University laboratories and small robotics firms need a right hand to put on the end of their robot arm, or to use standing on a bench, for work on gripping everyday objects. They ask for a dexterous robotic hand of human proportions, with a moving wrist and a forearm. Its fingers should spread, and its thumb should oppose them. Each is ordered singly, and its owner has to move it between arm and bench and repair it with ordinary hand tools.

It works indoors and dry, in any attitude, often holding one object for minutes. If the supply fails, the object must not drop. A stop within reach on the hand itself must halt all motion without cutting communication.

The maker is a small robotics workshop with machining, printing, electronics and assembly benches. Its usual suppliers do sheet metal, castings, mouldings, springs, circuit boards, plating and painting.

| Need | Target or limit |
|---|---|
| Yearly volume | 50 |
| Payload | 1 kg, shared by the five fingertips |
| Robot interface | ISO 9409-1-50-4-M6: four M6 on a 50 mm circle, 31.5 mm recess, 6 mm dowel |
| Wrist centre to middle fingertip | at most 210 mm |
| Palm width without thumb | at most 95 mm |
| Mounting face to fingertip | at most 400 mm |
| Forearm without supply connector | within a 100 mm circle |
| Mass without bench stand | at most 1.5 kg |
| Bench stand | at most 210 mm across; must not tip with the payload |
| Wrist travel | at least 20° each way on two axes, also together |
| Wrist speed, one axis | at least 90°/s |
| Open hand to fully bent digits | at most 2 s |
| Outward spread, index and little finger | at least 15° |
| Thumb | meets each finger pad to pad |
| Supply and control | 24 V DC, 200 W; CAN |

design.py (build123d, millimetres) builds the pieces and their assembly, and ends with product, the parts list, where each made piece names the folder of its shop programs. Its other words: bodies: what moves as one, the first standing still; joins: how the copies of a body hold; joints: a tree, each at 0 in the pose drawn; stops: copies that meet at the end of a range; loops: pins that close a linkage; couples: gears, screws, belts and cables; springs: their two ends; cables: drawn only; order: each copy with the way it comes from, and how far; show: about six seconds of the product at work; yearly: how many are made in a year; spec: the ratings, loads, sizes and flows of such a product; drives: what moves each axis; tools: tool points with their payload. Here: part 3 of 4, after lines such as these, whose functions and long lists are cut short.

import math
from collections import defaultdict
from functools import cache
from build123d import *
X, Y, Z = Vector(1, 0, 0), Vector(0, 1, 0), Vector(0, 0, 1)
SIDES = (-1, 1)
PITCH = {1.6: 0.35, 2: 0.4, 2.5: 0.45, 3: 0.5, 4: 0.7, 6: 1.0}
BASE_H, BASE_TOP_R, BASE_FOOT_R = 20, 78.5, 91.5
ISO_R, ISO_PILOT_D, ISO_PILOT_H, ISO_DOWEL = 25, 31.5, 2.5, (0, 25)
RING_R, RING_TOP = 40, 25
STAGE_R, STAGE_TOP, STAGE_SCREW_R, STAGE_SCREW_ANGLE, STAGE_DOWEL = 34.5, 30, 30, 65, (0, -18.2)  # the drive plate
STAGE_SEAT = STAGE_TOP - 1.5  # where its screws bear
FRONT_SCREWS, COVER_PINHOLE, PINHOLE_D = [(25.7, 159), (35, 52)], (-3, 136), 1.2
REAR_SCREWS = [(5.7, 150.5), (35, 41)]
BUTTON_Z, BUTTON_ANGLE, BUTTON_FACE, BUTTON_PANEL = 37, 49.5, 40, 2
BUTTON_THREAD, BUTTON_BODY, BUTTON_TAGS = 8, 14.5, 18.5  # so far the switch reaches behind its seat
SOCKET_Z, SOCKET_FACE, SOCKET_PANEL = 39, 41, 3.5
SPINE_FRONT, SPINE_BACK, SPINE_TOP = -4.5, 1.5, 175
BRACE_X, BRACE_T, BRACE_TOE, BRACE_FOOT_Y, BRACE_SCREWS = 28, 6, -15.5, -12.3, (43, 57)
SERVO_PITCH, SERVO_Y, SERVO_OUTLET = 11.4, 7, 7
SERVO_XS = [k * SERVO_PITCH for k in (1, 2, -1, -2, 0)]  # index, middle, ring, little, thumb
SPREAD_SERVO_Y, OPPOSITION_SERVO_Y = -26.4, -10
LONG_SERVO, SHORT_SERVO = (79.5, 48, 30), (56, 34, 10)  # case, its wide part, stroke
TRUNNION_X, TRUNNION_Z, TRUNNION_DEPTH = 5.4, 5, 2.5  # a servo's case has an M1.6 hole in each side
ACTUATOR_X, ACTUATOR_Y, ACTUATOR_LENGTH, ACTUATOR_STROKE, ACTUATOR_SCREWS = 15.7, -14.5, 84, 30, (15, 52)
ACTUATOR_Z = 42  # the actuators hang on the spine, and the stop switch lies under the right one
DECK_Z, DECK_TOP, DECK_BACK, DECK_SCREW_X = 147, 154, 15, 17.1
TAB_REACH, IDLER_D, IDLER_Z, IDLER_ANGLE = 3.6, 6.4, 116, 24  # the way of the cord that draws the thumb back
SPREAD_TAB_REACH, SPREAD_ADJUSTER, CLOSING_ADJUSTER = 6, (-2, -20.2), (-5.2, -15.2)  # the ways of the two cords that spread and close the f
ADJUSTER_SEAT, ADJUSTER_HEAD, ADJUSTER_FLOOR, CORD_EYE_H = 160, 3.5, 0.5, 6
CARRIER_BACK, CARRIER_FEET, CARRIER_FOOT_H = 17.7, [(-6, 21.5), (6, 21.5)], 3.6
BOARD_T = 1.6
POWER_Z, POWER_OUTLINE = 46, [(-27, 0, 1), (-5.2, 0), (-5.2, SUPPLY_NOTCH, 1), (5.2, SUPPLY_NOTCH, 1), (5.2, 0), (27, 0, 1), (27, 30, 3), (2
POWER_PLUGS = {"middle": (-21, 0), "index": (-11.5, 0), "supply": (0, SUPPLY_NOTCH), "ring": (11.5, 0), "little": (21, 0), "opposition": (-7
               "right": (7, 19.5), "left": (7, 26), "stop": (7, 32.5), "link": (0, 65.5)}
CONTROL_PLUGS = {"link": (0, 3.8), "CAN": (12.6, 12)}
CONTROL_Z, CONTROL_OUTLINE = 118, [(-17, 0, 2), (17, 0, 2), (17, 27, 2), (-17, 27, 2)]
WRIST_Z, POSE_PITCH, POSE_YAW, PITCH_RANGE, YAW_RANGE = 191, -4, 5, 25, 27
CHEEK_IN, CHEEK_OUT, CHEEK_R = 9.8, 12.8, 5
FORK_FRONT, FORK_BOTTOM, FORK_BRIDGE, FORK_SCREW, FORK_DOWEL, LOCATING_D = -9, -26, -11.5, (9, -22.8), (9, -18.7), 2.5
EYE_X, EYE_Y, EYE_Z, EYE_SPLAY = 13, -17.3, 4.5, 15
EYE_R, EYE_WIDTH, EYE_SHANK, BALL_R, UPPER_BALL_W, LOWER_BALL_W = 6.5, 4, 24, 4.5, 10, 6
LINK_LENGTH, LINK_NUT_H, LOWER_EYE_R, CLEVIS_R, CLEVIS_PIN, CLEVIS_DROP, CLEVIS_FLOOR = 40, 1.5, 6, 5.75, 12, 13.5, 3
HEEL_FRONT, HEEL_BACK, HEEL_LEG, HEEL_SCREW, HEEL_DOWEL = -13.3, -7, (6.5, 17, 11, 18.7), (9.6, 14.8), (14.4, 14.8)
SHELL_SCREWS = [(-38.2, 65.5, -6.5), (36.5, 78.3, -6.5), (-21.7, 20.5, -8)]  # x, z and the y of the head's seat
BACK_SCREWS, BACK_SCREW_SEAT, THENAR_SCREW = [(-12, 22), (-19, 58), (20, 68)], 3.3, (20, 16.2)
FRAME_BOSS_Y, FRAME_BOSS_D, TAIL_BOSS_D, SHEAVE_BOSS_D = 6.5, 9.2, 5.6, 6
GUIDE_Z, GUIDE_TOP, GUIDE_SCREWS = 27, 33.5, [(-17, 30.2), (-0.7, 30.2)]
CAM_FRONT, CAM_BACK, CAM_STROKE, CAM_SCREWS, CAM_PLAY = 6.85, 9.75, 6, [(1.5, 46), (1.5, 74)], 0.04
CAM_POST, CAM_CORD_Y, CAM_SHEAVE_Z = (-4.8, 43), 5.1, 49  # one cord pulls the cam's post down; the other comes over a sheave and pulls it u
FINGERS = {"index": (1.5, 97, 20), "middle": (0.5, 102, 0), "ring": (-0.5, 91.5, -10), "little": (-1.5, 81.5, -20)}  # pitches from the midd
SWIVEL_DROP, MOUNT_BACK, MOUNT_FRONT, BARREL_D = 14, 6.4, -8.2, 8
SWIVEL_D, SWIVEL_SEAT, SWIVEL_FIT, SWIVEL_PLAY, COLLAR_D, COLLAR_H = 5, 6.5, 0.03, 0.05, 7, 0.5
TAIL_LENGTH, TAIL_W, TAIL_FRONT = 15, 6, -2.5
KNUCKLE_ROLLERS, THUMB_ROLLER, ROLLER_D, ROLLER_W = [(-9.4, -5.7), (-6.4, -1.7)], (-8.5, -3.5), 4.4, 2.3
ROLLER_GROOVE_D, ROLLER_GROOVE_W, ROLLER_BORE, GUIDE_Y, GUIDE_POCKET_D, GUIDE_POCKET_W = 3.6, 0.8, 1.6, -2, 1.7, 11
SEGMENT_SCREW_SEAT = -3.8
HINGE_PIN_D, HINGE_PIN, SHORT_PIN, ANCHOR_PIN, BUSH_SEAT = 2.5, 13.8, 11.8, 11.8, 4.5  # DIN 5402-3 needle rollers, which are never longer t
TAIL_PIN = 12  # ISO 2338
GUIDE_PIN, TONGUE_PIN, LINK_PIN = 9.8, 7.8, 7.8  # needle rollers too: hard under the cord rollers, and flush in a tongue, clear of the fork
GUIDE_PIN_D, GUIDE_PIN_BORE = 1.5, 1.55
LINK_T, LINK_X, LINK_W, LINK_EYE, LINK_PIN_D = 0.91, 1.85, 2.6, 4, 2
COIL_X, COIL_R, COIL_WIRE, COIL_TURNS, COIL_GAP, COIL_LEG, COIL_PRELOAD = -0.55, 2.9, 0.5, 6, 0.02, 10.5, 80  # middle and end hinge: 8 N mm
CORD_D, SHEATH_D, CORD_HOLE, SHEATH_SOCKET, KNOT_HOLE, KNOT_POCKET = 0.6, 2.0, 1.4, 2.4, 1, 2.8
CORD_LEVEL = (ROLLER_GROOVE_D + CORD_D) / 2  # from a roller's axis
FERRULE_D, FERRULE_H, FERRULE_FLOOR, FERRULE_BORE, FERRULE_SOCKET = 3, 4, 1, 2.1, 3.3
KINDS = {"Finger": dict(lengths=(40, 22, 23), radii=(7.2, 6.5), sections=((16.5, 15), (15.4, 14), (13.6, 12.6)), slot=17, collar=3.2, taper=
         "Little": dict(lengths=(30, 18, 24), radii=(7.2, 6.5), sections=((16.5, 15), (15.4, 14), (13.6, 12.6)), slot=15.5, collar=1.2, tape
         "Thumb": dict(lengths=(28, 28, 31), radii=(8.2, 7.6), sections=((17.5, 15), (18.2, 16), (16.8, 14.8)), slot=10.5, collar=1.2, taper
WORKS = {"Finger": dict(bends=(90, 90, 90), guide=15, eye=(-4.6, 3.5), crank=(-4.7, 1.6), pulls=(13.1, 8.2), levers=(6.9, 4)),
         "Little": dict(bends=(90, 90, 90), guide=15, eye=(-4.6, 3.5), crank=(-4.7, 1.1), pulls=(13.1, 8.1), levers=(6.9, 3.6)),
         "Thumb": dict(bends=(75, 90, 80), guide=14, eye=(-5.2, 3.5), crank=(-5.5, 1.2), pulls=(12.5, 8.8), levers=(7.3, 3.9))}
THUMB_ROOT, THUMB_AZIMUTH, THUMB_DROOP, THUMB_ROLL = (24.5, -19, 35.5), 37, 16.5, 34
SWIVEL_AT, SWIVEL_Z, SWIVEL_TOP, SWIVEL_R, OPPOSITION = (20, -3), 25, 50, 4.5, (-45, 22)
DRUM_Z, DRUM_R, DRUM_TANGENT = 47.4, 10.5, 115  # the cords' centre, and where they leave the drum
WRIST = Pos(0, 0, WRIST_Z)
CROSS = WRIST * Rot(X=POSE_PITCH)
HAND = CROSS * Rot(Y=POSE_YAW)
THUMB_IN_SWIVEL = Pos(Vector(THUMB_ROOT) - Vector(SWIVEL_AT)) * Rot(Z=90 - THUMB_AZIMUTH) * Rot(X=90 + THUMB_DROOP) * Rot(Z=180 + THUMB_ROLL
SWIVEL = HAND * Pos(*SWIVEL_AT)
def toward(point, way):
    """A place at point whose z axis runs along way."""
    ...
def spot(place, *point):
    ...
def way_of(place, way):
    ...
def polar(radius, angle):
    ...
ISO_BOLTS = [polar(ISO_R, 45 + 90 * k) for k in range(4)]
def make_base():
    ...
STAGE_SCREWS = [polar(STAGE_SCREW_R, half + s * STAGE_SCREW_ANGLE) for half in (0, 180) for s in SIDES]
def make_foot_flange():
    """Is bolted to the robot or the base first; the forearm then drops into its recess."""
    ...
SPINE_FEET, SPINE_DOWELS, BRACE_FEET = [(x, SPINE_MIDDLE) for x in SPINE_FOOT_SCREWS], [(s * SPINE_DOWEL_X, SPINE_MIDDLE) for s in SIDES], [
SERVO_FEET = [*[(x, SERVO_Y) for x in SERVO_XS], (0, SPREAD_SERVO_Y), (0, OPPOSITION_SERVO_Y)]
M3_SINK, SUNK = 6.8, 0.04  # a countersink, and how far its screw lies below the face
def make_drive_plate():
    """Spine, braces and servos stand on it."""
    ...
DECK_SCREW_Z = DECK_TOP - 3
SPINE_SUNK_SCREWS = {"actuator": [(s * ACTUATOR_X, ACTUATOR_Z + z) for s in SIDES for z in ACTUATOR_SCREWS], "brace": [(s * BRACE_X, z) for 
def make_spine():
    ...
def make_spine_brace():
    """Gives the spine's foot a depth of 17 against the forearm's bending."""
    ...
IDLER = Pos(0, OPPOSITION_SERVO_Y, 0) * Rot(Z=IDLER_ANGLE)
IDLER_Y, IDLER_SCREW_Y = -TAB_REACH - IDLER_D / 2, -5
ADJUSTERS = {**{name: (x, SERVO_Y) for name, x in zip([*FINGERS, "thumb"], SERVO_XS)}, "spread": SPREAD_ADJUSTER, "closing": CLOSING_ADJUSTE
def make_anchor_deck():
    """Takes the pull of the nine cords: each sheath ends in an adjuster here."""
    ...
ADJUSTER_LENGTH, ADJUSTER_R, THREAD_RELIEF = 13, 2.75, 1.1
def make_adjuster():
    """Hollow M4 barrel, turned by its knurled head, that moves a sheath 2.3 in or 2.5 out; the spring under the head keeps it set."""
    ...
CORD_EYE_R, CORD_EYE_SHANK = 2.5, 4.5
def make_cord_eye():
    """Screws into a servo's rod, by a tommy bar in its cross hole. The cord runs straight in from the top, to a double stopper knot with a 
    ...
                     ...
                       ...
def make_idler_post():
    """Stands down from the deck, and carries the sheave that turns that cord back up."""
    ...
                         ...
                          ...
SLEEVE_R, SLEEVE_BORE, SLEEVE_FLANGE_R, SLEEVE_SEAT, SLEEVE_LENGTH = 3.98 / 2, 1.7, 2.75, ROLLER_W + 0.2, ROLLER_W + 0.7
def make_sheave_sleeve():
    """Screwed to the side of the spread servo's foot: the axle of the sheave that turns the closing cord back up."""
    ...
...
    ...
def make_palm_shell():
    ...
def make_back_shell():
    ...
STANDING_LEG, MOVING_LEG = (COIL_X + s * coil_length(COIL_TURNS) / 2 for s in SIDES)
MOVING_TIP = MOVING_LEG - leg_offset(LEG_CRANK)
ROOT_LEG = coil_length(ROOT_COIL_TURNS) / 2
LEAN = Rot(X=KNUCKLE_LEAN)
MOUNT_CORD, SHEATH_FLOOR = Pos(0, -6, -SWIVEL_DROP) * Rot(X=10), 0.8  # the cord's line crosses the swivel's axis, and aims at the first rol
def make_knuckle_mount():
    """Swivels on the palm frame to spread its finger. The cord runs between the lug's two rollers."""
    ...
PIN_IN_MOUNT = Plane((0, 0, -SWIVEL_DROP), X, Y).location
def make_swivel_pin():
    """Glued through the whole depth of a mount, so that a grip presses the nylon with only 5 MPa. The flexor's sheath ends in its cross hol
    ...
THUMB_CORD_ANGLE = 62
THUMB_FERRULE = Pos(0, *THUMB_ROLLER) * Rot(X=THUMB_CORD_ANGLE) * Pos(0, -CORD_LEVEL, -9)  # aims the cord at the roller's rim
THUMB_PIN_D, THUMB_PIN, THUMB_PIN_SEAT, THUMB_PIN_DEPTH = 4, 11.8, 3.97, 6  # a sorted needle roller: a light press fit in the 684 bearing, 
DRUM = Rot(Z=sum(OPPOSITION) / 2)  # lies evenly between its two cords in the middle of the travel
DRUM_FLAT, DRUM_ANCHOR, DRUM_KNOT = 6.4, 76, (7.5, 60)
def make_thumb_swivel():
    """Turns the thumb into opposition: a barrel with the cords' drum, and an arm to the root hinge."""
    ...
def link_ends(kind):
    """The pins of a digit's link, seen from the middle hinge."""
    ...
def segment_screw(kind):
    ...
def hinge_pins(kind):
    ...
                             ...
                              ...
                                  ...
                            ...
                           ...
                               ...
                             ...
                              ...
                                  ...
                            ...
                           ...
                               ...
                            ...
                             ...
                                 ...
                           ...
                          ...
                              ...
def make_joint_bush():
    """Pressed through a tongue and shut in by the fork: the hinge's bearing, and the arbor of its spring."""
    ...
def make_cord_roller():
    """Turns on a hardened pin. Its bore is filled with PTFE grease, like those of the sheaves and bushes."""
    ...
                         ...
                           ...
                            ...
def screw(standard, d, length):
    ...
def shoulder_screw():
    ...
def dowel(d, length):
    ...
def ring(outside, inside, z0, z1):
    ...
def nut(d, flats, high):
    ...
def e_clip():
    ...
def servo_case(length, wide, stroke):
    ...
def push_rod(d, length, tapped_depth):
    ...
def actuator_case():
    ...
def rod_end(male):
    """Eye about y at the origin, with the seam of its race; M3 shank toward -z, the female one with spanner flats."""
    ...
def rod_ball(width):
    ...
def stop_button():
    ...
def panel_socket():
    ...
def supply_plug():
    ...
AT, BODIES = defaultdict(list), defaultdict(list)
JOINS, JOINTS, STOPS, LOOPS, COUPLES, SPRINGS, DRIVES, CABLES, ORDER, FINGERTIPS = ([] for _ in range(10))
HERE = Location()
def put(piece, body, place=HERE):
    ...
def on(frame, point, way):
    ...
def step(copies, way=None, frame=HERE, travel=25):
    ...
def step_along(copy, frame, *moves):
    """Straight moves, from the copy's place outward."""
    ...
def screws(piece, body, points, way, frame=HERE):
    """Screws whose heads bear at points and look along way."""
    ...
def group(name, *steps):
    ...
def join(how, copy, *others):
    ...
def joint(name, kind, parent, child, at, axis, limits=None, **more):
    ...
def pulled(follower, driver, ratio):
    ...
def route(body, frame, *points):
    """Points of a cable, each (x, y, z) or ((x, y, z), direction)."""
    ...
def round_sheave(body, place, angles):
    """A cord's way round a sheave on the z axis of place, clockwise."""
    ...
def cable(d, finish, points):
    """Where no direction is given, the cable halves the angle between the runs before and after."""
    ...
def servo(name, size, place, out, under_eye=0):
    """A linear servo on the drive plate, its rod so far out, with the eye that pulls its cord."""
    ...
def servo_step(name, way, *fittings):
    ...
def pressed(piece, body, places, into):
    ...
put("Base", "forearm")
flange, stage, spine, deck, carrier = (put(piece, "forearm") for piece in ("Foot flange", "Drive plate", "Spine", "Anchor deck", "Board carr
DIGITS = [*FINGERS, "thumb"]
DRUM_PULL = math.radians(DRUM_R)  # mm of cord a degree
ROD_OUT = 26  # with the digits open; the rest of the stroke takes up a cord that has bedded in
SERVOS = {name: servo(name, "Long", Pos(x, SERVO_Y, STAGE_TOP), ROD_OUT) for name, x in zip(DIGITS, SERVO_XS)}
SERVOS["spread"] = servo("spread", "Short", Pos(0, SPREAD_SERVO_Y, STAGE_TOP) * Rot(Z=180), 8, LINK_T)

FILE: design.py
SERVOS["opposition"] = servo("opposition", "Long", Pos(0, OPPOSITION_SERVO_Y, STAGE_TOP) * Rot(Z=180), ROD_OUT - 2 + OPPOSITION[0] * DRUM_PULL, LINK_T)
TAB, SPREAD_TAB = SERVOS["opposition"]["top"] * Rot(Z=180 + IDLER_ANGLE), SERVOS["spread"]["top"] * Rot(Z=90)
TRUNNION = Plane((-TRUNNION_X, SPREAD_SERVO_Y, STAGE_TOP + TRUNNION_Z), -Y, -X).location

# Wrist
joint("wrist pitch", "hinge", "forearm", "cross", WRIST.position, X, [-PITCH_RANGE - POSE_PITCH, PITCH_RANGE - POSE_PITCH])
joint("wrist yaw", "hinge", "cross", "palm", WRIST.position, way_of(CROSS, Y), [-YAW_RANGE - POSE_YAW, YAW_RANGE - POSE_YAW])
fork, cross = put("Wrist fork", "forearm", WRIST), put("Wrist cross", "cross", CROSS)
heel, frame = put("Heel block", "palm", HAND), put("Palm frame", "palm", HAND)


def gimbal_pivot(seat, body, place, way, side):
    """A bush, pressed into its cheek from that side, and the hardened pin that is pressed through it into the cross."""
    bearing = pressed("Wrist bearing", body, [on(place, (0, 0, 0), way)], seat)
    return step(bearing, side * way, place, 5), step(pressed("Wrist pin", "cross", [on(place, way * (CHEEK_OUT - WRIST_PIN), way)], cross), way, place, 12)


PIVOTS = [gimbal_pivot(fork, "forearm", CROSS, X, 1), gimbal_pivot(fork, "forearm", CROSS, -X, 1), gimbal_pivot(frame, "palm", HAND, Y, -1), gimbal_pivot(heel, "palm", HAND, -Y, -1)]
cross_group = group("cross", step(cross), step(pressed("Wrist liner", "cross", [CROSS], cross), Z, CROSS))
gimbal = group("gimbal", step(fork), PIVOTS[0][0], PIVOTS[1][0], step(cross_group, Z, CROSS), PIVOTS[0][1], PIVOTS[1][1])
heel_dowels = pressed("Dowel 2.5x8", "palm", [on(HAND, (s * HEEL_DOWEL[0], CHEEK_OUT - 0.2, HEEL_DOWEL[1]), -Y) for s in SIDES], heel)
heel_group = group("heel", step(heel), PIVOTS[3][0], step(heel_dowels, Y, HAND))

def push_link(side, s):
    """One wrist actuator and its link, with a ball eye at each end. The clevis is pinned on the bench, lying on an anvil."""
    rod, link, upper = f"{side} rod", f"{side} link", spot(HAND, *EYE_CENTRES[s])
    x, y = s * ACTUATOR_X, ACTUATOR_Y
    lower = Vector(x, y, upper.Z - math.sqrt(LINK_LENGTH ** 2 - (upper.X - x) ** 2 - (upper.Y - y) ** 2))
    up, eye_way = (upper - lower).normalized(), way_of(HAND, EYE_WAYS[s])
    unit = [put("Wrist actuator", "forearm", Pos(x, y, ACTUATOR_Z)), put("Wrist actuator rod", rod, Pos(lower - Z * CLEVIS_DROP))]
    clevis = put("Clevis", rod, Pos(lower))
    lower_end = [put("Lower rod end", link, Plane(lower, Y.cross(up), -up).location), put("Lower rod ball", rod, toward(lower, Y))]
    upper_end = [put("Upper rod end", link, Plane(upper, eye_way.cross(up), up).location), put("Upper rod ball", "palm", toward(upper, eye_way))]
    lock_nut = put("Link nut", link, toward(upper - up * (EYE_SHANK + LINK_NUT_H), up))
    made = group(link, step(lower_end), step(lock_nut, up), step(upper_end, up))
    pin = join("press", put("Clevis pin", rod, toward(lower - Y * CLEVIS_PIN / 2, Y)), clevis, lower_end[1])
    out = lower.Z - CLEVIS_DROP - ACTUATOR_Z - ACTUATOR_LENGTH
    joint(f"{side} push", "slide", "forearm", rod, lower, Z, [round(CLEVIS_PILOT + 0.5 - out, 1), round(ACTUATOR_STROKE - 0.5 - out, 1)])
    joint(f"{side} ball", "ball", rod, link, lower, up, [-10, 10])
    LOOPS.append({"between": [link, "palm"], "type": "ball", "at": upper, "axis": eye_way})
    drive = group(f"{side} drive", step(unit), step(clevis, Z), screws("Screw M3x8", rod, [lower + Z * (CLEVIS_FLOOR - CLEVIS_DROP)], Z), step(made, s * X, travel=40), step(pin, -Y))
    return dict(unit=unit, steps=[step(drive, -Y, travel=40), screws("Eye screw", "palm", [upper + eye_way * (UPPER_BALL_W / 2)], eye_way)])


def drive_of(name, unit, peak, speed, **more):
    DRIVES.append({"joint": name, "by": unit, "rated": round(RUNNING * peak, 2), "peak": round(peak, 2), "speed": round(speed), **more})


RUNNING = 0.6  # share of its peak with which a drive can keep moving; a standing load is held by its lead screw, without current
PUSH = [push_link("left", -1), push_link("right", 1)]
WRIST_FORCE, WRIST_SPEED = 120, 32  # N and mm/s of each actuator
for name, other, push, lever in (("wrist pitch", "wrist yaw", PUSH[0], -EYE_Y), ("wrist yaw", "wrist pitch", PUSH[1], EYE_X)):
    drive_of(name, push["unit"], 2 * WRIST_FORCE * lever / 1000, math.degrees(WRIST_SPEED / lever), **{"with": other})

# Digits
SERVO_FORCE, SERVO_SPEED, SHORT_SERVO_FORCE, SHORT_SERVO_SPEED = 80, 13, 50, 13  # N and mm/s
SHEATH_YIELD = 0.8  # share of a servo's pull that is left after 250 degrees of sheath, at a friction of 0.05
SPRING_TORQUE = 13  # N mm of a digit's root spring, at full stretch


def link_swing(kind):
    """How far the link turns on its anchor pin during a full bend."""
    (anchor, crank), bends = link_ends(kind), WORKS[kind]["bends"]
    bent = spot(Rot(X=bends[1]) * Pos(0, 0, KINDS[kind]["lengths"][1]) * Rot(X=bends[2]), 0, *WORKS[kind]["crank"])
    return round((bent - Vector(0, *anchor)).get_angle(Vector(0, *crank) - Vector(0, *anchor)))


def cross_fit(piece, body, place, point, length):
    return put(piece, body, on(place, (-length / 2, *point), X))


def lug_rollers(root, body, place, rollers):
    return [one for point in rollers[::-1] for one in (step(put("Cord roller", body, on(place, (0, *point), X)), -Y, place),
                                                       step(join("glue", cross_fit("Tongue pin", body, place, point, TONGUE_PIN), root), -X, place))]


def digit(name, kind, root, root_body, place):
    """Three segments and a link on the tongue of root. Gives the steps that put them on, and the way of the cord."""
    size, works = KINDS[kind], WORKS[kind]
    (first_length, middle_length, tip_length), bends = size["lengths"], works["bends"]
    hinges = [f"{name} {hinge}" for hinge in ("root" if kind == "Thumb" else "knuckle", "middle", "end")]
    bodies = [root_body, f"{name} first", f"{name} second", f"{name} tip"]
    frames = [place, place * Pos(0, 0, first_length), place * Pos(0, 0, first_length + middle_length)]
    left, right = put(f"{kind} left half", bodies[1], place), put(f"{kind} right half", bodies[1], place)
    middle, core = put(f"{kind} middle segment", bodies[2], frames[1]), put(f"{kind} tip core", bodies[3], frames[2])
    cap = join("glue", put(f"{kind} tip cap", bodies[3], frames[2]), core)
    FINGERTIPS.append((cap, spot(frames[2], 0, 0, tip_length)))

    fitted, pins = [], []
    for k, (hinge, at, (tongue, t), cheek, length) in enumerate(zip(hinges, frames, [(root, 0), (middle, 2), (core, 3)], [right, right, middle], hinge_pins(kind))):
        piece, centre, standing, moving = ("Joint spring", COIL_X, STANDING_LEG, MOVING_TIP) if k else ("Knuckle spring", 0, -ROOT_LEG, ROOT_LEG)
        spring = put(piece, bodies[t], at * Plane((centre, 0, 0), Y, X).location)
        sleeve = pressed("Joint bush", bodies[t], [on(at, (0, 0, 0), X)], tongue)
        fitted.append([step(spring, -Z if k else Z, place), step(sleeve, -X, place)])
        pin = cross_fit("Hinge pin" if length == HINGE_PIN else "Short pin", bodies[2 if k == 2 else 1], at, (0, 0), length)
        pins.append(join("glue", pin, middle) if k == 2 else pin)  # the end hinge's fork has open bores: its pin is pushed in by hand, and epoxy fills both mouths
        joint(hinge, "hinge", bodies[k], bodies[k + 1], at.position, way_of(at, X), [0, bends[k]])
        STOPS.append({"joint": hinge, "at": 0, "between": [tongue, cheek]})
        SPRINGS.append({"copy": spring, "from": [bodies[k], spot(at, standing, COIL_R, -COIL_LEG)], "to": [bodies[k + 1], spot(at, moving, COIL_R, COIL_LEG)]})
    STOPS.extend({"joint": hinge, "at": bend, "between": [tongue, right]} for hinge, bend, tongue in zip(hinges, bends, (root, middle)))

    at, body, (anchor, crank) = frames[1], f"{name} second link", link_ends(kind)
    link_run = (Vector(0, *crank) - Vector(0, *anchor)).normalized()
    bar = put(f"{kind} second link", body, at * Plane((LINK_X + LINK_T / 2, *anchor), link_run, -X).location)
    anchor_pin, crank_pin, eye_pin = (cross_fit(*pin) for pin in (("Anchor pin", bodies[1], at, anchor, ANCHOR_PIN), ("Link pin", bodies[3], at, crank, LINK_PIN), ("Link pin", bodies[2], at, works["eye"], LINK_PIN)))
    joint(body, "hinge", bodies[1], body, spot(at, LINK_X, *anchor), way_of(at, X), [0, link_swing(kind)])
    LOOPS.append({"between": [body, bodies[3]], "at": spot(at, LINK_X, *crank), "axis": way_of(at, X)})

    drive = SERVOS[name]
    joint(f"{name} pull", "slide", "forearm", f"{name} rod", drive["top"].position, -Z, [0, sum(works["pulls"])])
    pulled(f"{name} pull", hinges[0], works["pulls"][0] / bends[0])
    # The cord's work, less the root spring: the straight digit's pad presses with 5.5 N, half bent with 7, and with the root on its stop with 4
    drive_of(hinges[0], drive["unit"], (SERVO_FORCE * SHEATH_YIELD * works["levers"][0] - SPRING_TORQUE) / 1000, SERVO_SPEED * bends[0] / works["pulls"][0])

    guide = (GUIDE_Y, works["guide"])
    fingertip = group(f"{name} fingertip", step(core), *fitted[2], step(bar, -Y, place), step(crank_pin, -X, place), step(cap, Z, place))
    outer = group(f"{name} outer segments", step(middle), step(fingertip, link_run, place, 35), step(pins[2], -X, place), *fitted[1], step(eye_pin, -X, place))
    shell = group(f"{name} right half", step(right), step(cross_fit("Guide pin", bodies[1], place, guide, GUIDE_PIN), -X, place), step(put("Cord roller", bodies[1], on(place, (0, *guide), X)), -X, place),
                  step([*pins[:2], anchor_pin], -X, place))
    steps = [*fitted[0], step(shell, X, place, 16), step(outer, -X, place, 20), step(left, -X, place, 16), screws("Tapping screw", bodies[1], [(SEGMENT_SCREW_SEAT, *segment_screw(kind))], -X, place)]
    # The cord pulls by a spliced eye round its pin. Its tail runs on slack, and is tied off in a loop at the tip, so that the splice can't work loose
    eye, knot, r = frames[1] * Pos(0, *works["eye"]), frames[2] * Pos(0, *works["crank"]), (LINK_PIN_D + CORD_D) / 2 + 0.05
    return steps, [*route(bodies[1], place, ((0, GUIDE_Y + CORD_LEVEL, works["guide"]), Z)),
                   *route(bodies[2], eye, (-0.2, 0.4, -3), *[((0.2 * (k - 2), *polar(r, 90 * k)), (0, *polar(1, 90 * k + 90))) for k in range(5)]),
                   *route(bodies[2], frames[1], (0, -1.3, size["radii"][0]), (0, -1.3, middle_length - 6)),
                   *route(bodies[3], knot, ((-0.4, -r, 0), Z), ((-0.4, -0.7, 3.3), Z), ((0.3, -0.6, 4.1), X), ((1, -0.4, 3.3), -Z), ((0.8, r, 0), -Z), (0, -0.2, -2))]


cam = put("Spread cam", "cam", HAND)
joint("cam", "slide", "palm", "cam", spot(HAND, 0, CAM_FRONT, CAM_SCREWS[0][1]), way_of(HAND, -Z), [0, CAM_STROKE])
FINGER_STEPS, CORDS, SHEATH_ENDS = [], {}, {}
for name, (x, z) in KNUCKLES.items():
    spread, at = FINGERS[name][2], HAND * Pos(x, 0, z)
    body = f"{name} mount" if spread else "palm"
    mount = put("Knuckle mount", body, at)
    pins = [join("glue", put(piece, body, at * place), mount) for piece, place in (("Swivel pin", PIN_IN_MOUNT), ("Tail pin", toward((0, TAIL_FRONT, -SWIVEL_DROP - TAIL_LENGTH), Y)))]
    rollers = lug_rollers(mount, body, at * LEAN, KNUCKLE_ROLLERS)
    steps, cord = digit(name, "Little" if name == "little" else "Finger", mount, body, at * LEAN)
    made = group(f"{name} finger", step(mount), step(pins, Y, at), *rollers, *steps)
    FINGER_STEPS += [step(made, -Y, HAND, 40), step(put("Swivel clip", body, at * PIN_IN_MOUNT * Pos(0, 0, CHEEK_OUT + SWIVEL_PLAY) * Rot(Z=90)), Z, HAND, 8)]
    SHEATH_ENDS[name] = route(body, at * MOUNT_CORD, *[((0, 0, z), Z) for z in (-BARREL_D / 2 - 0.5, SHEATH_FLOOR)])
    CORDS[name] = [*route(body, at * LEAN, *[((0, y + s * CORD_LEVEL, z), Z) for s, (y, z) in zip((1, -1), KNUCKLE_ROLLERS)]), *cord]
    if spread:
        joint(f"{name} spread", "hinge", "palm", body, spot(at, 0, 0, -SWIVEL_DROP), way_of(HAND, Y * math.copysign(1, spread)), [0, abs(spread)])
        (x0, z0), (x1, z1) = tail_pin(name, 0), tail_pin(name, 1)
        LOOPS.append({"between": ["cam", body], "type": "slot", "at": spot(HAND, x0, CAM_FRONT + 1.5, z0), "axis": way_of(HAND, Y), "along": way_of(HAND, Vector(x1 - x0, 0, z1 - z0).normalized())})
joint("spread pull", "slide", "forearm", "spread rod", SERVOS["spread"]["top"].position, -Z, [0, CAM_STROKE])
pulled("spread pull", "cam", 1)
CLOSING_YIELD = 0.75  # two cords move the cam, one each way; rated by the weaker, which leaves the rod sideways and passes two sheaves
drive_of("cam", SERVOS["spread"]["unit"], SHORT_SERVO_FORCE * SHEATH_YIELD * CLOSING_YIELD, SHORT_SERVO_SPEED)

swivel = put("Thumb swivel", "swivel", SWIVEL)
joint("thumb opposition", "hinge", "palm", "swivel", spot(SWIVEL, 0, 0, THUMB_ROOT[2]), way_of(HAND, -Z), list(OPPOSITION))
joint("opposition pull", "slide", "forearm", "opposition rod", SERVOS["opposition"]["top"].position, -Z, [a * DRUM_PULL for a in OPPOSITION])
pulled("opposition pull", "thumb opposition", DRUM_PULL)
IDLER_YIELD = 0.9  # two cords turn the drum, one each way; rated by the weaker, which passes the idler
drive_of("thumb opposition", SERVOS["opposition"]["unit"], SERVO_FORCE * SHEATH_YIELD * IDLER_YIELD * DRUM_R / 1000, SERVO_SPEED / DRUM_PULL)
THUMB = SWIVEL * THUMB_IN_SWIVEL
THUMB_FITTINGS = [step(join("glue", put("Ferrule", "swivel", THUMB * THUMB_FERRULE), swivel), -Z, THUMB * THUMB_FERRULE), *lug_rollers(swivel, "swivel", THUMB, [THUMB_ROLLER])]
THUMB_STEPS, CORDS["thumb"] = digit("thumb", "Thumb", swivel, "swivel", THUMB)
for piece, at in (("Thumb support", SWIVEL * Pos(0, 0, SWIVEL_Z)), ("Upper support", SWIVEL * UPPER_SUPPORT)):
    support, seat = put(piece, "palm", at), at * Pos(0, 0, -SUPPORT_SEAT_H)
    rings = [join("glue", put("Thumb bearing", "palm", seat), support), put("Thumb bearing inner ring", "swivel", seat)]
    pin = join("press", put("Thumb pin", "swivel", at * Pos(0, 0, THUMB_PIN_DEPTH - THUMB_PIN)), swivel, rings[1])
    THUMB_STEPS += [step(group(piece.lower(), step(support), step(rings, Z, at)), -Z, at, 15), step(pin, -Z, at, 15)]
thumb = group("thumb", step(swivel), *THUMB_FITTINGS, *THUMB_STEPS)

# Palm
cam_group = group("cam", step(cam), step(pressed("Cord post", "cam", [on(HAND, (CAM_POST[0], CAM_FRONT, CAM_POST[1]), -Y)], cam), -Y, HAND))
cam_screws = screws("Shoulder screw", "palm", [(x, CHEEK_IN - SHOULDER_LENGTH, z) for x, z in CAM_SCREWS], -Y, HAND)
STOPS += [{"joint": "cam", "at": at, "between": [cam, cam_screws["put"][0]]} for at in (0, CAM_STROKE)]
guide = put("Sheath guide", "palm", HAND)
guide_group = group("guide", step(guide), *[step(join("glue", put("Ferrule", "palm", HAND * floor), guide), -Z, HAND * floor, 6) for floor in GUIDE_FERRULES.values()])
hand = group("hand", step(frame), PIVOTS[2][0], step(pressed("Swivel bush", "palm", [on(HAND, (x, 0, z), Y) for x, z in SWIVELS.values()], frame), -Y, HAND), step(cam_group, -Y, HAND), cam_screws,
             step(put("Spread sheave", "palm", on(HAND, (CAM_SHEAVE[0], CAM_CORD_Y, CAM_SHEAVE_Z), Y)), -Y, HAND),
             screws("Shoulder screw", "palm", [(CAM_SHEAVE[0], FRAME_BOSS_Y - SHOULDER_LENGTH, CAM_SHEAVE_Z)], -Y, HAND), step(guide_group, -Y, HAND),
             screws("Tapping screw", "palm", [(x, CHEEK_OUT, z) for x, z in GUIDE_SCREWS], Y, HAND), *FINGER_STEPS,
             step(thumb, -Y, HAND, 50), screws("Button screw M2.5x8", "palm", [(x, CHEEK_OUT, z) for x, z in SUPPORT_SCREWS], Y, HAND),
             step(heel_group, -Y, HAND, 40), screws("Button screw M3x10", "palm", [(s * HEEL_SCREW[0], CHEEK_OUT, HEEL_SCREW[1]) for s in SIDES], Y, HAND),
             step(gimbal, -Z, HAND), PIVOTS[2][1], PIVOTS[3][1])

# Groups of the forearm, and the whole
post, sheave_at = put("Idler post", "forearm", IDLER), (IDLER_Y, IDLER_Z)
idler_group = group("idler", step(post), step(put("Idler sheave", "forearm", on(IDLER, (0, *sheave_at), X)), -Z), step(join("glue", cross_fit("Link pin", "forearm", IDLER, sheave_at, LINK_PIN), post), -X, IDLER))
FOOT_SHEAVE = TRUNNION * Pos(0, 0, SLEEVE_SEAT / 2)
sheave_group = group("foot sheave", step(put("Sheave sleeve", "forearm", TRUNNION)), step(put("Spread sheave", "forearm", FOOT_SHEAVE), X, travel=8))
carrier_group = group("carrier", step(carrier), step([join("press", put("Insert M2", "forearm", toward((x, CARRIER_BACK, z), Y)), carrier) for x, z in BOARD_SCREWS], Y))
front_group = group("front cover", step(put("Front cover", "forearm")), step(put("Stop button", "forearm", BUTTON), Z, BUTTON), step(put("Button nut", "forearm", BUTTON * Pos(0, 0, -BUTTON_PANEL - 2)), -Z, BUTTON, 10))
BOARD_AT = {name: Plane((0, CARRIER_BACK, z), -X, Y).location for name, z in (("Power board", POWER_Z), ("Control board", CONTROL_Z))}
spine_group = group("spine", step(spine), step(pressed("Dowel 2.5x8", "forearm", [on(WRIST, (s * FORK_DOWEL[0], SPINE_FRONT - 3.5, FORK_DOWEL[1]), Y) for s in SIDES], spine), Y),
                    step([put("Spine brace", "forearm", Pos(s * BRACE_X, 0, 0)) for s in SIDES], -Y),
                    screws("Countersunk screw M3x12", "forearm", [(x, SPINE_BACK - SUNK, z) for x, z in SPINE_SUNK_SCREWS["brace"]], Y))
flange_group = group("flange", step(flange), step(pressed("Flange dowel", "forearm", [Pos(*ISO_DOWEL, RING_TOP - 10.2)], flange), Z),
                     step(pressed("Dowel 3x8", "forearm", [Pos(*STAGE_DOWEL, BASE_H + 0.5)], flange), Z))
base_group = group("base", step("Base-1"), step(flange_group, Z), screws("Button screw M6x12", "forearm", [(*p, RING_TOP) for p in ISO_BOLTS], Z))
ORDER += [step(stage), step(pressed("Dowel 3x8", "forearm", [Pos(*p, RING_TOP + 0.5) for p in SPINE_DOWELS], stage), Z),
          step(spine_group, Z), screws("Countersunk screw M3x12", "forearm", [(*p, RING_TOP + SUNK) for p in SPINE_FEET + BRACE_FEET], -Z),
          servo_step("opposition", -Y, step(put("Cord tab", "opposition rod", TAB), Z)), screws("Countersunk screw M3x10", "forearm", [(*SERVO_FEET[-1], RING_TOP + SUNK)], -Z),
          step(deck, Z, travel=40), screws("Screw M3x12", "forearm", [(s * DECK_SCREW_X, SPINE_FRONT, DECK_SCREW_Z) for s in SIDES], -Y),
          step(idler_group, -Y, IDLER), screws("Idler screw", "forearm", [(0, IDLER_SCREW_Y, DECK_TOP)], Z, IDLER),
          step([put("Adjuster spring", "forearm", Pos(*p, DECK_TOP)) for p in ADJUSTERS.values()], Z), screws("Adjuster", "forearm", [(*p, ADJUSTER_SEAT) for p in ADJUSTERS.values()], Z),
          step(hand, -Y, travel=60), screws("Screw M3x10", "forearm", [(s * FORK_SCREW[0], SPINE_BACK, FORK_SCREW[1]) for s in SIDES], Y, WRIST),
          *PUSH[0]["steps"], *PUSH[1]["steps"], screws("Countersunk screw M3x10", "forearm", [(x, SPINE_BACK - SUNK, z) for x, z in SPINE_SUNK_SCREWS["actuator"]], Y),
          servo_step("spread", -Y, step(sheave_group, -X), screws("Sleeve screw", "forearm", [(0, 0, SLEEVE_LENGTH)], Z, TRUNNION), step(put("Spread tab", "spread rod", SPREAD_TAB), Z)),
          *[servo_step(name, Y) for name in DIGITS], screws("Countersunk screw M3x10", "forearm", [(*p, RING_TOP + SUNK) for p in SERVO_FEET[:-1]], -Z),
          step(base_group, -Z), screws("Screw M3x8", "forearm", [(*p, STAGE_SEAT) for p in STAGE_SCREWS], Z),
          step_along(carrier_group, HERE, 2 * Z, 40 * Y), screws("Screw M3x8", "forearm", [(*p, STAGE_TOP + CARRIER_FOOT_H) for p in CARRIER_FEET], Z),
          step([put(name, "forearm", at) for name, at in BOARD_AT.items()], Y), screws("Board screw", "forearm", [(x, CARRIER_BACK + BOARD_T, z) for x, z in BOARD_SCREWS], Y),
          step(put("Supply socket", "forearm", SOCKET), Y),  # it lies in its saddle and is plugged in before the cover goes over it
          step(put("Palm shell", "palm", HAND), -Y, HAND, 110), screws("Tapping screw", "palm", [(THENAR_SCREW[0], CHEEK_OUT, THENAR_SCREW[1])], Y, HAND),
          step(put("Back shell", "palm", HAND), Y, HAND, 40), screws("Countersunk screw M2.5x6", "palm", [(x, CHEEK_OUT + BACK_SCREW_SEAT, z) for x, z in BACK_SCREWS], Y, HAND),
          screws("Tapping screw", "palm", [(x, seat, z) for x, z, seat in SHELL_SCREWS], -Y, HAND),
          step(put("Rear cover", "forearm"), Y, travel=60), step(put("Socket nut", "forearm", SOCKET), Y),
          screws("Screw M2.5x12", "forearm", [(s * REAR_SCREWS[0][0], CARRIER_BACK + COVER_BOSS, REAR_SCREWS[0][1]) for s in SIDES], Y),
          screws("Screw M2.5x10", "forearm", [(s * REAR_SCREWS[1][0], SPINE_BACK + COVER_BOSS, REAR_SCREWS[1][1]) for s in SIDES], Y),
          step(front_group, -Y, travel=50), screws("Screw M2.5x10", "forearm", [(s * x, SPINE_FRONT - COVER_BOSS, z) for s in SIDES for x, z in FRONT_SCREWS], -Y),
          step(put("Supply plug", "forearm", SOCKET), Y)]

# Sheaths and cords: from each adjuster through the middle of the wrist cross and the guide in the palm. The cords are UHMWPE, the sheaths steel coil lined with PTFE.
# Each sheath is cut at least 2 longer than its way in the worst pose, and the spare lies in a bow: the thumb's is 85 long, and needs 80 with thumb and wrist swung out.
# They are threaded, and the leads plugged in, before shells and covers go on; drawn outside the order
# The lead screws keep a grip when the power goes; with the stop button out again, the controller opens it.
WRIST_LANES = {"index": (2.5, -0.5), "middle": (2.1, 1.6), "ring": (0.4, -0.6), "little": (-2.2, -1.7), "thumb": (0.3, 2.6), "spread": (-1.7, 2.2), "closing": (-1.5, 0.2), "opposition": (-0.4, -2.8), "return": (1.6, -2.3)}
FOREARM_WAYS = {"index": [(6.3, 2.6, 179.5)], "middle": [(16.9, 8.3, 173.9), (3.5, 3.5, 181.9)], "ring": [(0.7, 1.2, 182.8)], "little": [(-19.2, 6.8, 171.3), (-6.6, 0.6, 178.3)], "thumb": [(-0.7, 5.1, 175.9)],
                "spread": [(-3.2, -17.3, 170.3), (-3.1, -1.1, 176.2)], "closing": [(-4.6, -13.7, 167.9), (-1, -2.4, 174.9)], "opposition": [(0.8, -3, 176.4)], "return": [(3.9, -17.3, 168.2), (2.9, -2.2, 176.3)]}
PALM_WAYS = {"index": [(1.6, -1.9, 18.8), (-0.4, -7.9, 37.9), (4.2, -10.7, 57.7), (23.2, -6.3, 66.9)], "middle": [(-3.4, -0.5, 23.3), (-5.6, -2.9, 40.1), (3.5, -4, 63.6)],
             "ring": [(-5.7, -2.6, 27.2), (-9.2, -5.5, 45.6)], "little": [(-5, -2.8, 16.6), (-8.2, -7.1, 35.5), (-24.9, -4.7, 51.8)], "thumb": [(0.4, 4.6, 13.6), (3.5, 6.6, 22.1), (9.8, 3.1, 29.2)],
             "spread": [(-3, 3.9, 17.1)], "closing": [(-3, 0.9, 9.8), (-4.9, 2.8, 17.2)], "opposition": [(-2.3, -3.5, 16.3), (-4.3, -4.5, 32.1), (-2.6, -4.7, 43.8)], "return": [(-0.1, -2.4, 14.1), (-2.6, -2.2, 28.7), (-2.6, -1.8, 43.4)]}
SHEATH_ENDS["thumb"] = route("swivel", THUMB * THUMB_FERRULE, *[((0, 0, -z), Z) for z in (FERRULE_H + 4, FERRULE_FLOOR)])
SHEATH_ENDS.update({name: route("palm", HAND * floor, *[((0, 0, -z), Z) for z in (FERRULE_H + 0.5, FERRULE_FLOOR)]) for name, floor in GUIDE_FERRULES.items()})
CORDS["thumb"][:0] = route("swivel", THUMB * Pos(0, *THUMB_ROLLER), *[((0, *polar(CORD_LEVEL, a + 90)), (0, *polar(1, a))) for a in (90 + THUMB_CORD_ANGLE, 110, 65)])
ON_POST = HAND * Pos(CAM_POST[0], CAM_CORD_Y, CAM_POST[1])
CORDS["spread"] = route("cam", ON_POST, ((0, 0, -POST_NECK_R), Z))
CORDS["closing"] = [*round_sheave("palm", HAND * Pos(CAM_SHEAVE[0], CAM_CORD_Y, CAM_SHEAVE_Z) * Rot(X=90), (180, 90, 0)), *route("cam", ON_POST, ((0, 0, POST_NECK_R), -Z))]
for name, s in (("opposition", -1), ("return", 1)):
    SHEATH_ENDS[name] = route("palm", SWIVEL * UPPER_SUPPORT * EAR_MOUTHS[s], *[((0, 0, z), Z) for z in (0, EAR_SOCKET)])
    CORDS[name] = [point for body, place, a in (("palm", SWIVEL, DRUM_TANGENT), ("swivel", SWIVEL * DRUM, DRUM_ANCHOR + 4))
                   for point in route(body, place, ((*polar(DRUM_R + 0.05, s * a), DRUM_Z), (*polar(1, s * (a - 90)), 0)))]
CORD_STARTS = {name: route(f"{name} rod", drive["top"], ((0, 0, CORD_EYE_H - 1), Z), ((0, 0, CORD_EYE_H + 1), Z)) for name, drive in SERVOS.items()}
CORD_STARTS["return"] = [*route("opposition rod", TAB, ((0, -TAB_REACH, LINK_T), -Z)), *round_sheave("forearm", IDLER * Plane((0, IDLER_Y, IDLER_Z), Y, X).location, (0, -90, -180))]
CORD_STARTS["closing"] = [*route("spread rod", SPREAD_TAB, ((0, -SPREAD_TAB_REACH, LINK_T), -Z)), *round_sheave("forearm", FOOT_SHEAVE, (0, -90, -180))]
for name, (x, y) in ADJUSTERS.items():
    sheath = [*route("forearm", HERE, ((x, y, ADJUSTER_SEAT + ADJUSTER_FLOOR), Z), ((x, y, ADJUSTER_SEAT + ADJUSTER_HEAD), Z), *FOREARM_WAYS[name]),
              *route("cross", CROSS, ((*WRIST_LANES[name], 0), Z)), *route("palm", HAND, *PALM_WAYS[name]), *SHEATH_ENDS[name]]
    cable(SHEATH_D, "black plastic", sheath)
    cable(CORD_D, "#b9bdb8 plastic", [*CORD_STARTS[name], *route("forearm", HERE, ((x, y, ADJUSTER_SEAT - ADJUSTER_LENGTH), Z)), *sheath, *CORDS[name]])

# Electrics. Rails, from an outside 24 V 200 W supply through the twin lead, two poles of the M12 socket and a 10 A fuse; every drive takes 2 A at its peak:
#   8 V 4 A (U1): ring and little finger; 8 V 4 A (U2): middle and index finger; 8 V 4 A (U3): thumb and spread; 8 V 4 A (U4): opposition
#   12 V 4 A (U5): both wrist actuators, on RS485
#   3.3 V 0.1 A (control board, behind a 0.5 A fuse): controller, CAN and RS485 transceivers. The socket's other two poles take a host's CAN; on display it runs by itself
# The CAN and the RS485 pair each pass a TVS array at their socket on the control board.
# Each servo holds its own driver and position sensor, and has one keyed lead to the power board; the 8 V servos share a serial wire.
# The stop button opens the enable line of all five converters; the controller can pull it low, and so does a thermistor beside them at 90 C. The logic stays on.
# The lead screws hold without brakes and without current, so the converters are loaded only while a drive moves.
LEAD_D, WIRE_D, SIGNAL_D = 1.3, 1.5, 0.8  # thickness of a flat drive lead; supply wire; signal pair or ribbon
SUPPLY_PLUG = 7.7  # so far the mated Micro-Fit plug stands out of its header, and keeps its wires straight

def plug(name, board_name="Power board", plugs=POWER_PLUGS, out=None):
    """Where a lead leaves its mated plug: downward, so far beyond a side-entry socket, or else backward from a top-entry one."""
    u, v = plugs[name]
    return (spot(BOARD_AT[board_name], u, v - out, BOARD_T + 2.5), Z) if out else (spot(BOARD_AT[board_name], u, v, BOARD_T + (7.3 if name == "link" else 8)), -Y)


def lead(d, finish, *points):
    cable(d, finish, route("forearm", HERE, *points))


def behind(name, *way):
    """The last stretch of a lead: up the back of the power board, and over into its plug."""
    at = plug(name)[0]
    return *way, (at + Vector(0, 5, -5), Z), plug(name)


for name, x in zip(DIGITS, SERVO_XS):
    end = behind(name, (3.6, 21.5, 38.4), (7, 28.5, 47), (4, 32, 58)) if name == "thumb" else [plug(name, out=2)]
    lead(LEAD_D, "black rubber", ((x, SERVO_Y + 7.8, STAGE_TOP + SERVO_OUTLET), Y), *end)
for side, short, s, outlet in (("right", "opposition", 1, [((5, -17.6, 33), (0.5, -0.85, 0)), (8, -22.5, 33), (17, -25.5, 32.5)]), ("left", "spread", -1, [((-5.4, -31.5, 35), -X), (-17, -28, 33.5)])):
    lead(LEAD_D, "black rubber", ((s * 20, -7, ACTUATOR_Z), -Z), ((s * 25, -6.8, 34), s * X), ((s * 30, -6.8, 34), s * X), ((s * 35, -1.8, 34), Y), (s * 32, 14, 34), *behind(side, (s * 26, 24.5, 41), (s * 15, 30, 53)))
    lead(LEAD_D, "black rubber", *outlet, (s * 28, -23.8, 29), (s * 34.6, -11.5, 28.4), (s * 36.4, 1, 28.6), (s * 30.5, 19.5, 31.5), *behind(short, (s * 19, 29.5, 42), (s * 12, 32.5, 54)))
SERVICE_LOOP = [(25.5, -21, 62), ((27, -16, 95), Z), ((28, -12, 99), Y), ((29, -8.5, 95), -Z), (31.5, -5.5, 76)]  # lets the front cover be laid aside
lead(SIGNAL_D, "black rubber", (spot(BUTTON, 0, 0, -BUTTON_TAGS), way_of(BUTTON, -Z)), ((10.5, -16, 37), -Y), (13.5, -23, 39), (20, -26.5, 47), *SERVICE_LOOP, (33, 8, 68), (24, 25, 68), *behind("stop", (10, 32, 66), (-1, 33.5, 66)))
for s, colour in ((-1, "red"), (1, "black")):
    lead(WIRE_D, f"{colour} rubber", ((s * 1.5, SOCKET_FACE - 11, SOCKET_Z - 2), -Y), ((s * 1.5, 27.5, SOCKET_Z - 2), -Y), *[(plug("supply", out=out)[0] + X * s * 1.5, Z) for out in (SUPPLY_PLUG, 0.2)])
lead(SIGNAL_D, "yellow rubber", ((-2, SOCKET_FACE - 11, SOCKET_Z + 2), (-0.3, -0.9, 0.3)), (-5, 26.5, 45), (-16, 27, 57), (-15.5, 27, 90), (-13, 26.8, 111), plug("CAN", "Control board", CONTROL_PLUGS, 5))
link_out, link_in = plug("link")[0], plug("link", "Control board", CONTROL_PLUGS)
lead(SIGNAL_D, "grey rubber", (link_out, Y), (link_out + Vector(0, 3.1, 3.1), Z), (link_in[0] + Vector(0, 3.1, -3.1), Z), link_in)
for s in SIDES:
    lead(3, "copper", ((s * 1.5, SOCKET_FACE + 26, SOCKET_Z), Y), (11 + s * 1.5, 87, 29), (12 + s * 1.5, 115, 17), (9 + s * 1.5, 141, 6.5), ((18 + s, 157 - s, 1.5), (0.8, 0.6, 0)))

if __name__ == "__main__":
    def copies(piece, part):
        return [place * part for place in AT[piece]]

    assembly = Compound(children=[
        *copies("Base", make_base()),  # Base
        *copies("Foot flange", make_foot_flange()),  # Foot flange
        *copies("Drive plate", make_drive_plate()),  # Drive plate
        *copies("Spine", make_spine()),  # Spine
        *copies("Spine brace", make_spine_brace()),  # Spine brace
        *copies("Anchor deck", make_anchor_deck()),  # Anchor deck
        *copies("Adjuster", make_adjuster()),  # Adjuster
        *copies("Adjuster spring", make_adjuster_spring()),  # Adjuster spring
        *copies("Cord eye", make_cord_eye()),  # Cord eye
        *copies("Cord tab", make_cord_tab()),  # Cord tab
        *copies("Spread tab", make_spread_tab()),  # Spread tab
        *copies("Idler post", make_idler_post()),  # Idler post
        *copies("Idler sheave", make_idler_sheave()),  # Idler sheave
        *copies("Spread sheave", make_spread_sheave()),  # Spread sheave
        *copies("Sheave sleeve", make_sheave_sleeve()),  # Sheave sleeve
        *copies("Board carrier", make_board_carrier()),  # Board carrier
        *copies("Power board", make_power_board()),  # Power board
        *copies("Control board", make_control_board()),  # Control board
        *copies("Front cover", make_front_cover()),  # Front cover
        *copies("Rear cover", make_rear_cover()),  # Rear cover
        *copies("Wrist fork", make_wrist_fork()),  # Wrist fork
        *copies("Wrist cross", make_wrist_cross()),  # Wrist cross
        *copies("Wrist liner", make_wrist_liner()),  # Wrist liner
        *copies("Wrist bearing", make_wrist_bearing()),  # Wrist bearing
        *copies("Heel block", make_heel_block()),  # Heel block
        *copies("Clevis", make_clevis()),  # Clevis
        *copies("Palm frame", make_palm_frame()),  # Palm frame
        *copies("Swivel bush", make_swivel_bush()),  # Swivel bush
        *copies("Spread cam", make_spread_cam()),  # Spread cam
        *copies("Cord post", make_cord_post()),  # Cord post
        *copies("Sheath guide", make_sheath_guide()),  # Sheath guide
        *copies("Thumb support", make_thumb_support()),  # Thumb support
        *copies("Upper support", make_upper_support()),  # Upper support
        *copies("Ferrule", make_ferrule()),  # Ferrule
        *copies("Thumb swivel", make_thumb_swivel()),  # Thumb swivel
        *copies("Palm shell", make_palm_shell()),  # Palm shell
        *copies("Back shell", make_back_shell()),  # Back shell
        *copies("Knuckle mount", make_knuckle_mount()),  # Knuckle mount
        *copies("Swivel pin", make_swivel_pin()),  # Swivel pin
        *copies("Cord roller", make_cord_roller()),  # Cord roller
        *copies("Joint bush", make_joint_bush()),  # Joint bush
        *copies("Joint spring", make_joint_spring()),  # Joint spring
        *copies("Knuckle spring", make_knuckle_spring()),  # Knuckle spring
        *copies("Finger left half", make_finger_left_half()),  # Finger left half
        *copies("Finger right half", make_finger_right_half()),  # Finger right half
        *copies("Finger middle segment", make_finger_middle_segment()),  # Finger middle segment
        *copies("Finger tip core", make_finger_tip_core()),  # Finger tip core
        *copies("Finger tip cap", make_finger_tip_cap()),  # Finger tip cap
        *copies("Finger second link", make_finger_second_link()),  # Finger second link
        *copies("Little left half", make_little_left_half()),  # Little left half
        *copies("Little right half", make_little_right_half()),  # Little right half
        *copies("Little middle segment", make_little_middle_segment()),  # Little middle segment
        *copies("Little tip core", make_little_tip_core()),  # Little tip core
        *copies("Little tip cap", make_little_tip_cap()),  # Little tip cap
        *copies("Little second link", make_little_second_link()),  # Little second link
        *copies("Thumb left half", make_thumb_left_half()),  # Thumb left half
        *copies("Thumb right half", make_thumb_right_half()),  # Thumb right half
        *copies("Thumb middle segment", make_thumb_middle_segment()),  # Thumb middle segment
        *copies("Thumb tip core", make_thumb_tip_core()),  # Thumb tip core
        *copies("Thumb tip cap", make_thumb_tip_cap()),  # Thumb tip cap
        *copies("Thumb second link", make_thumb_second_link()),  # Thumb second link
        *copies("Long servo", servo_case(*LONG_SERVO)),  # Long servo
        *copies("Long servo rod", push_rod(5, LONG_SERVO[2] + 4.5, 5)),  # Long servo rod
        *copies("Short servo", servo_case(*SHORT_SERVO)),  # Short servo
        *copies("Short servo rod", push_rod(5, SHORT_SERVO[2] + 4.5, 5)),  # Short servo rod
        *copies("Wrist actuator", actuator_case()),  # Wrist actuator
        *copies("Wrist actuator rod", push_rod(8, ACTUATOR_STROKE + 10, 7)),  # Wrist actuator rod
        *copies("Upper rod end", rod_end(male=False)),  # Upper rod end
        *copies("Upper rod ball", rod_ball(UPPER_BALL_W)),  # Upper rod ball
        *copies("Lower rod end", rod_end(male=True)),  # Lower rod end
        *copies("Lower rod ball", rod_ball(LOWER_BALL_W)),  # Lower rod ball
        *copies("Thumb bearing", ring(9, 5.7, 0, 4)),  # Thumb bearing
        *copies("Thumb bearing inner ring", ring(5.6, 4, 0, 4)),  # Thumb bearing inner ring
        *copies("Shoulder screw", shoulder_screw()),  # Shoulder screw
        *copies("Swivel clip", e_clip()),  # Swivel clip
        *copies("Stop button", stop_button()),  # Stop button
        *copies("Button nut", nut(8, 10, 2)),  # Button nut
        *copies("Supply socket", panel_socket()),  # Supply socket
        *copies("Socket nut", nut(12, 14, 3)),  # Socket nut
        *copies("Supply plug", supply_plug()),  # Supply plug
        *copies("Screw M2.5x10", screw("ISO4762", 2.5, 10)),  # Screw M2.5x10
        *copies("Screw M2.5x12", screw("ISO4762", 2.5, 12)),  # Screw M2.5x12
        *copies("Screw M3x8", screw("ISO4762", 3, 8)),  # Screw M3x8
        *copies("Screw M3x10", screw("ISO4762", 3, 10)),  # Screw M3x10
        *copies("Screw M3x12", screw("ISO4762", 3, 12)),  # Screw M3x12
        *copies("Button screw M2.5x8", screw("ISO7380", 2.5, 8)),  # Button screw M2.5x8
        *copies("Button screw M3x10", screw("ISO7380", 3, 10)),  # Button screw M3x10
        *copies("Button screw M6x12", screw("ISO7380", 6, 12)),  # Button screw M6x12
        *copies("Countersunk screw M2.5x6", screw("ISO10642", 2.5, 6)),  # Countersunk screw M2.5x6
        *copies("Countersunk screw M3x10", screw("ISO10642", 3, 10)),  # Countersunk screw M3x10
        *copies("Countersunk screw M3x12", screw("ISO10642", 3, 12)),  # Countersunk screw M3x12
        *copies("Eye screw", screw("ISO7045", 3, 16)),  # Eye screw
        *copies("Board screw", screw("ISO7045", 2, 4)),  # Board screw
        *copies("Sleeve screw", screw("ISO7045", 1.6, 5)),  # Sleeve screw
        *copies("Tapping screw", screw("TAPPING", 2.2, 9.5)),  # Tapping screw
        *copies("Idler screw", screw("TAPPING", 2.2, 13)),  # Idler screw
        *copies("Hinge pin", dowel(HINGE_PIN_D, HINGE_PIN)),  # Hinge pin
        *copies("Short pin", dowel(HINGE_PIN_D, SHORT_PIN)),  # Short pin
        *copies("Tail pin", dowel(HINGE_PIN_D, TAIL_PIN)),  # Tail pin
        *copies("Anchor pin", dowel(LINK_PIN_D, ANCHOR_PIN)),  # Anchor pin
        *copies("Link pin", dowel(LINK_PIN_D, LINK_PIN)),  # Link pin
        *copies("Dowel 2.5x8", dowel(LOCATING_D, 8)),  # Dowel 2.5x8
        *copies("Dowel 3x8", dowel(3, 8)),  # Dowel 3x8
        *copies("Guide pin", dowel(GUIDE_PIN_D, GUIDE_PIN)),  # Guide pin
        *copies("Tongue pin", dowel(GUIDE_PIN_D, TONGUE_PIN)),  # Tongue pin
        *copies("Wrist pin", dowel(WRIST_PIN_D, WRIST_PIN)),  # Wrist pin
        *copies("Clevis pin", dowel(3, CLEVIS_PIN)),  # Clevis pin
        *copies("Thumb pin", dowel(THUMB_PIN_D, THUMB_PIN)),  # Thumb pin
        *copies("Flange dowel", dowel(6, 10)),  # Flange dowel
        *copies("Link nut", nut(3, 5.5, LINK_NUT_H)),  # Link nut
        *copies("Insert M2", ring(3, 2, -2.5, 0)),  # Insert M2
    ])


def made(piece, material, finish, **more):
    return {piece: {"folder": piece.lower().replace(" ", "_"), "material": material, "finish": finish, **more}}


def bought(piece, name, finish=None, **more):
    return {piece: {"bought": name, **({"finish": finish} if finish else {}), **more}}


def thread(male, d, start, end, pitch=None):
    return {"male": male, "d": d, "pitch": pitch or PITCH[d], "from": start, "to": end}


ALUMINIUM, GREY, PALE, BLACK, TAN = "aluminium 6061-T6", "#a9adac paint", "#b4b6b1 plastic", "#191c23 plastic", "#94875f plastic"
LONG_SERVO_NAME = "micro linear servo 8 V 2 A, 30 mm stroke, 80 N, with position and force sensor, one-wire serial bus"
SHORT_SERVO_NAME = "micro linear servo 8 V 2 A, 10 mm stroke, 50 N, with position sensor, one-wire serial bus"
ACTUATOR_NAME = "brushless linear actuator 12 V 2 A, 30 mm stroke, 120 N, RS485"
SERVO_THREADS = [thread(False, 3, (0, 0, 0), (0, 0, 6)), *[thread(False, 1.6, (s * TRUNNION_X, 0, TRUNNION_Z), (s * (TRUNNION_X - TRUNNION_DEPTH), 0, TRUNNION_Z)) for s in SIDES]]
UPPER_END_NAME, LOWER_END_NAME = "high-misalignment rod end M3 female, eye 13, 24 long, ball 10 wide, 32 degrees", "rod end M3 male, eye 12, 24 long, ball 6 wide"
PIECES = [
    made("Base", ALUMINIUM, "#4c4a4c anodised aluminium"), made("Foot flange", ALUMINIUM, "#1b1e26 anodised aluminium"),
    *[made(piece, ALUMINIUM, "aluminium") for piece in ("Drive plate", "Spine", "Spine brace", "Wrist fork", "Wrist cross", "Heel block", "Thumb support", "Upper support", "Clevis")],
    made("Palm frame", ALUMINIUM, "#25272b anodised aluminium"),
    made("Anchor deck", ALUMINIUM, "aluminium", threads=[thread(False, 4, (*p, DECK_TOP), (*p, DECK_Z)) for p in ADJUSTERS.values()]),
    made("Adjuster", "brass C360", "brass", threads=[thread(True, 4, (0, 0, -THREAD_RELIEF), (0, 0, -ADJUSTER_LENGTH))]),
    made("Cord eye", "brass C360", "brass", threads=[thread(True, 3, (0, 0, -THREAD_RELIEF), (0, 0, -CORD_EYE_SHANK))]),
    made("Wrist liner", "acetal (POM)", "white plastic"), made("Ferrule", "brass C360", "brass"), made("Spread cam", "brass C360", "#25272b brass"),
    *[made(piece, "phosphor bronze", "bronze") for piece in ("Joint bush", "Wrist bearing", "Swivel bush", "Idler sheave", "Spread sheave")],
    *[made(piece, "stainless steel 303", "stainless steel") for piece in ("Cord roller", "Swivel pin", "Cord post", "Sheave sleeve")],
    *[made(piece, "stainless spring steel 301", "stainless steel") for piece in ("Cord tab", "Spread tab", *[f"{kind} second link" for kind in KINDS])],
    *[made(piece, "spring steel", "steel", flexible=True) for piece in ("Joint spring", "Knuckle spring")], made("Adjuster spring", "spring steel", "steel"),
    made("Front cover", "PA12", GREY), made("Rear cover", "PA12", GREY, inside=TAN), made("Palm shell", "PA12", GREY), made("Back shell", "PA12", GREY, inside=TAN),
    made("Knuckle mount", "PA12", PALE), *[made(piece, "PA12", BLACK) for piece in ("Board carrier", "Idler post", "Sheath guide", "Thumb swivel")],
    *[made(f"{kind} {part}", "PA12", BLACK) for kind in KINDS for part in ("left half", "right half", "middle segment", "tip core")],
    *[made(f"{kind} tip cap", "rubber NBR", "#23272e rubber") for kind in KINDS],
    made("Power board", "FR4", "green"), made("Control board", "FR4", "green"),
    bought("Long servo", LONG_SERVO_NAME, "#30333a anodised aluminium", grams=39, threads=SERVO_THREADS),
    bought("Long servo rod", LONG_SERVO_NAME, "steel", grams=5, threads=[thread(False, 3, (0, 0, 0), (0, 0, -5))]),
    bought("Short servo", SHORT_SERVO_NAME, "#30333a anodised aluminium", grams=20, threads=SERVO_THREADS),
    bought("Short servo rod", SHORT_SERVO_NAME, "steel", grams=2, threads=[thread(False, 3, (0, 0, 0), (0, 0, -5))]),
    bought("Wrist actuator", ACTUATOR_NAME, "#30333a anodised aluminium", grams=98, threads=[thread(False, 3, (0, 10, z), (0, 5, z)) for z in ACTUATOR_SCREWS]),
    bought("Wrist actuator rod", ACTUATOR_NAME, "steel", grams=15, threads=[thread(False, 3, (0, 0, 0), (0, 0, -7))]),
    bought("Upper rod end", UPPER_END_NAME, "chrome", material="steel", grams=6, threads=[thread(False, 3, (0, 0, -EYE_SHANK), (0, 0, 10 - EYE_SHANK))]),
    bought("Lower rod end", LOWER_END_NAME, "chrome", material="steel", grams=3.5, threads=[thread(True, 3, (0, 0, -9), (0, 0, -EYE_SHANK))]),
    *[bought(f"{end} rod ball", name, "chrome", material="steel", grams=1.6) for end, name in (("Upper", UPPER_END_NAME), ("Lower", LOWER_END_NAME))],
    bought("Wrist pin", "hardened dowel pin ISO 8734 4 m6 x 8", "steel", material="steel", grams=0.8),
    bought("Thumb pin", f"needle roller DIN 5402-3 {THUMB_PIN_D} x {THUMB_PIN}, sort 0/-2 um", "steel", material="steel", grams=1.16),
    bought("Thumb bearing", "BEARING 684"), bought("Thumb bearing inner ring", "BEARING 684"),
    bought("Shoulder screw", "low-head shoulder screw 4 x 3, M3", "steel", material="steel", grams=1, threads=[thread(True, 3, (0, 0, -SHOULDER_LENGTH), (0, 0, -SHOULDER_LENGTH - 4))]),
    bought("Stop button", "latching push switch 8 mm, 30 V 0.5 A, with solder tags", "#a9adac plastic", grams=3, threads=[thread(True, 8, (0, 0, 0), (0, 0, -BUTTON_THREAD), 0.75)]),
    bought("Button nut", "panel nut M8x0.75", "steel", material="brass", grams=0.6, threads=[thread(False, 8, (0, 0, 0), (0, 0, 2), 0.75)]),
    bought("Supply socket", "panel socket M12 for rear mounting, 4 poles, 63 V 12 A", "steel", grams=12, threads=[thread(True, 12, (0, 0, -2), (0, 0, 10), 1)]),
    bought("Socket nut", "panel nut M12x1", "steel", material="brass", grams=1.4, threads=[thread(False, 12, (0, 0, 0), (0, 0, 3), 1)]),
    bought("Supply plug", "cable plug M12, 4 poles, 63 V 12 A", "black plastic", grams=12, threads=[thread(False, 12, (0, 0, 3.4), (0, 0, 10), 1)]),
    bought("Screw M2.5x10", "ISO4762 M2.5x10"), bought("Screw M2.5x12", "ISO4762 M2.5x12"), bought("Screw M3x8", "ISO4762 M3x8"),
    bought("Screw M3x10", "ISO4762 M3x10"), bought("Screw M3x12", "ISO4762 M3x12"), bought("Button screw M6x12", "ISO7380 M6x12"), bought("Countersunk screw M3x12", "ISO10642 M3x12"),
    bought("Button screw M2.5x8", "ISO7380 M2.5x8"), bought("Button screw M3x10", "ISO7380 M3x10"), bought("Countersunk screw M2.5x6", "ISO10642 M2.5x6"),
    bought("Countersunk screw M3x10", "ISO10642 M3x10"), bought("Eye screw", "ISO7045 M3x16"), bought("Board screw", "ISO7045 M2x4"),
    bought("Tapping screw", "TAPPING 2.2x9.5"), bought("Idler screw", "TAPPING 2.2x13"),
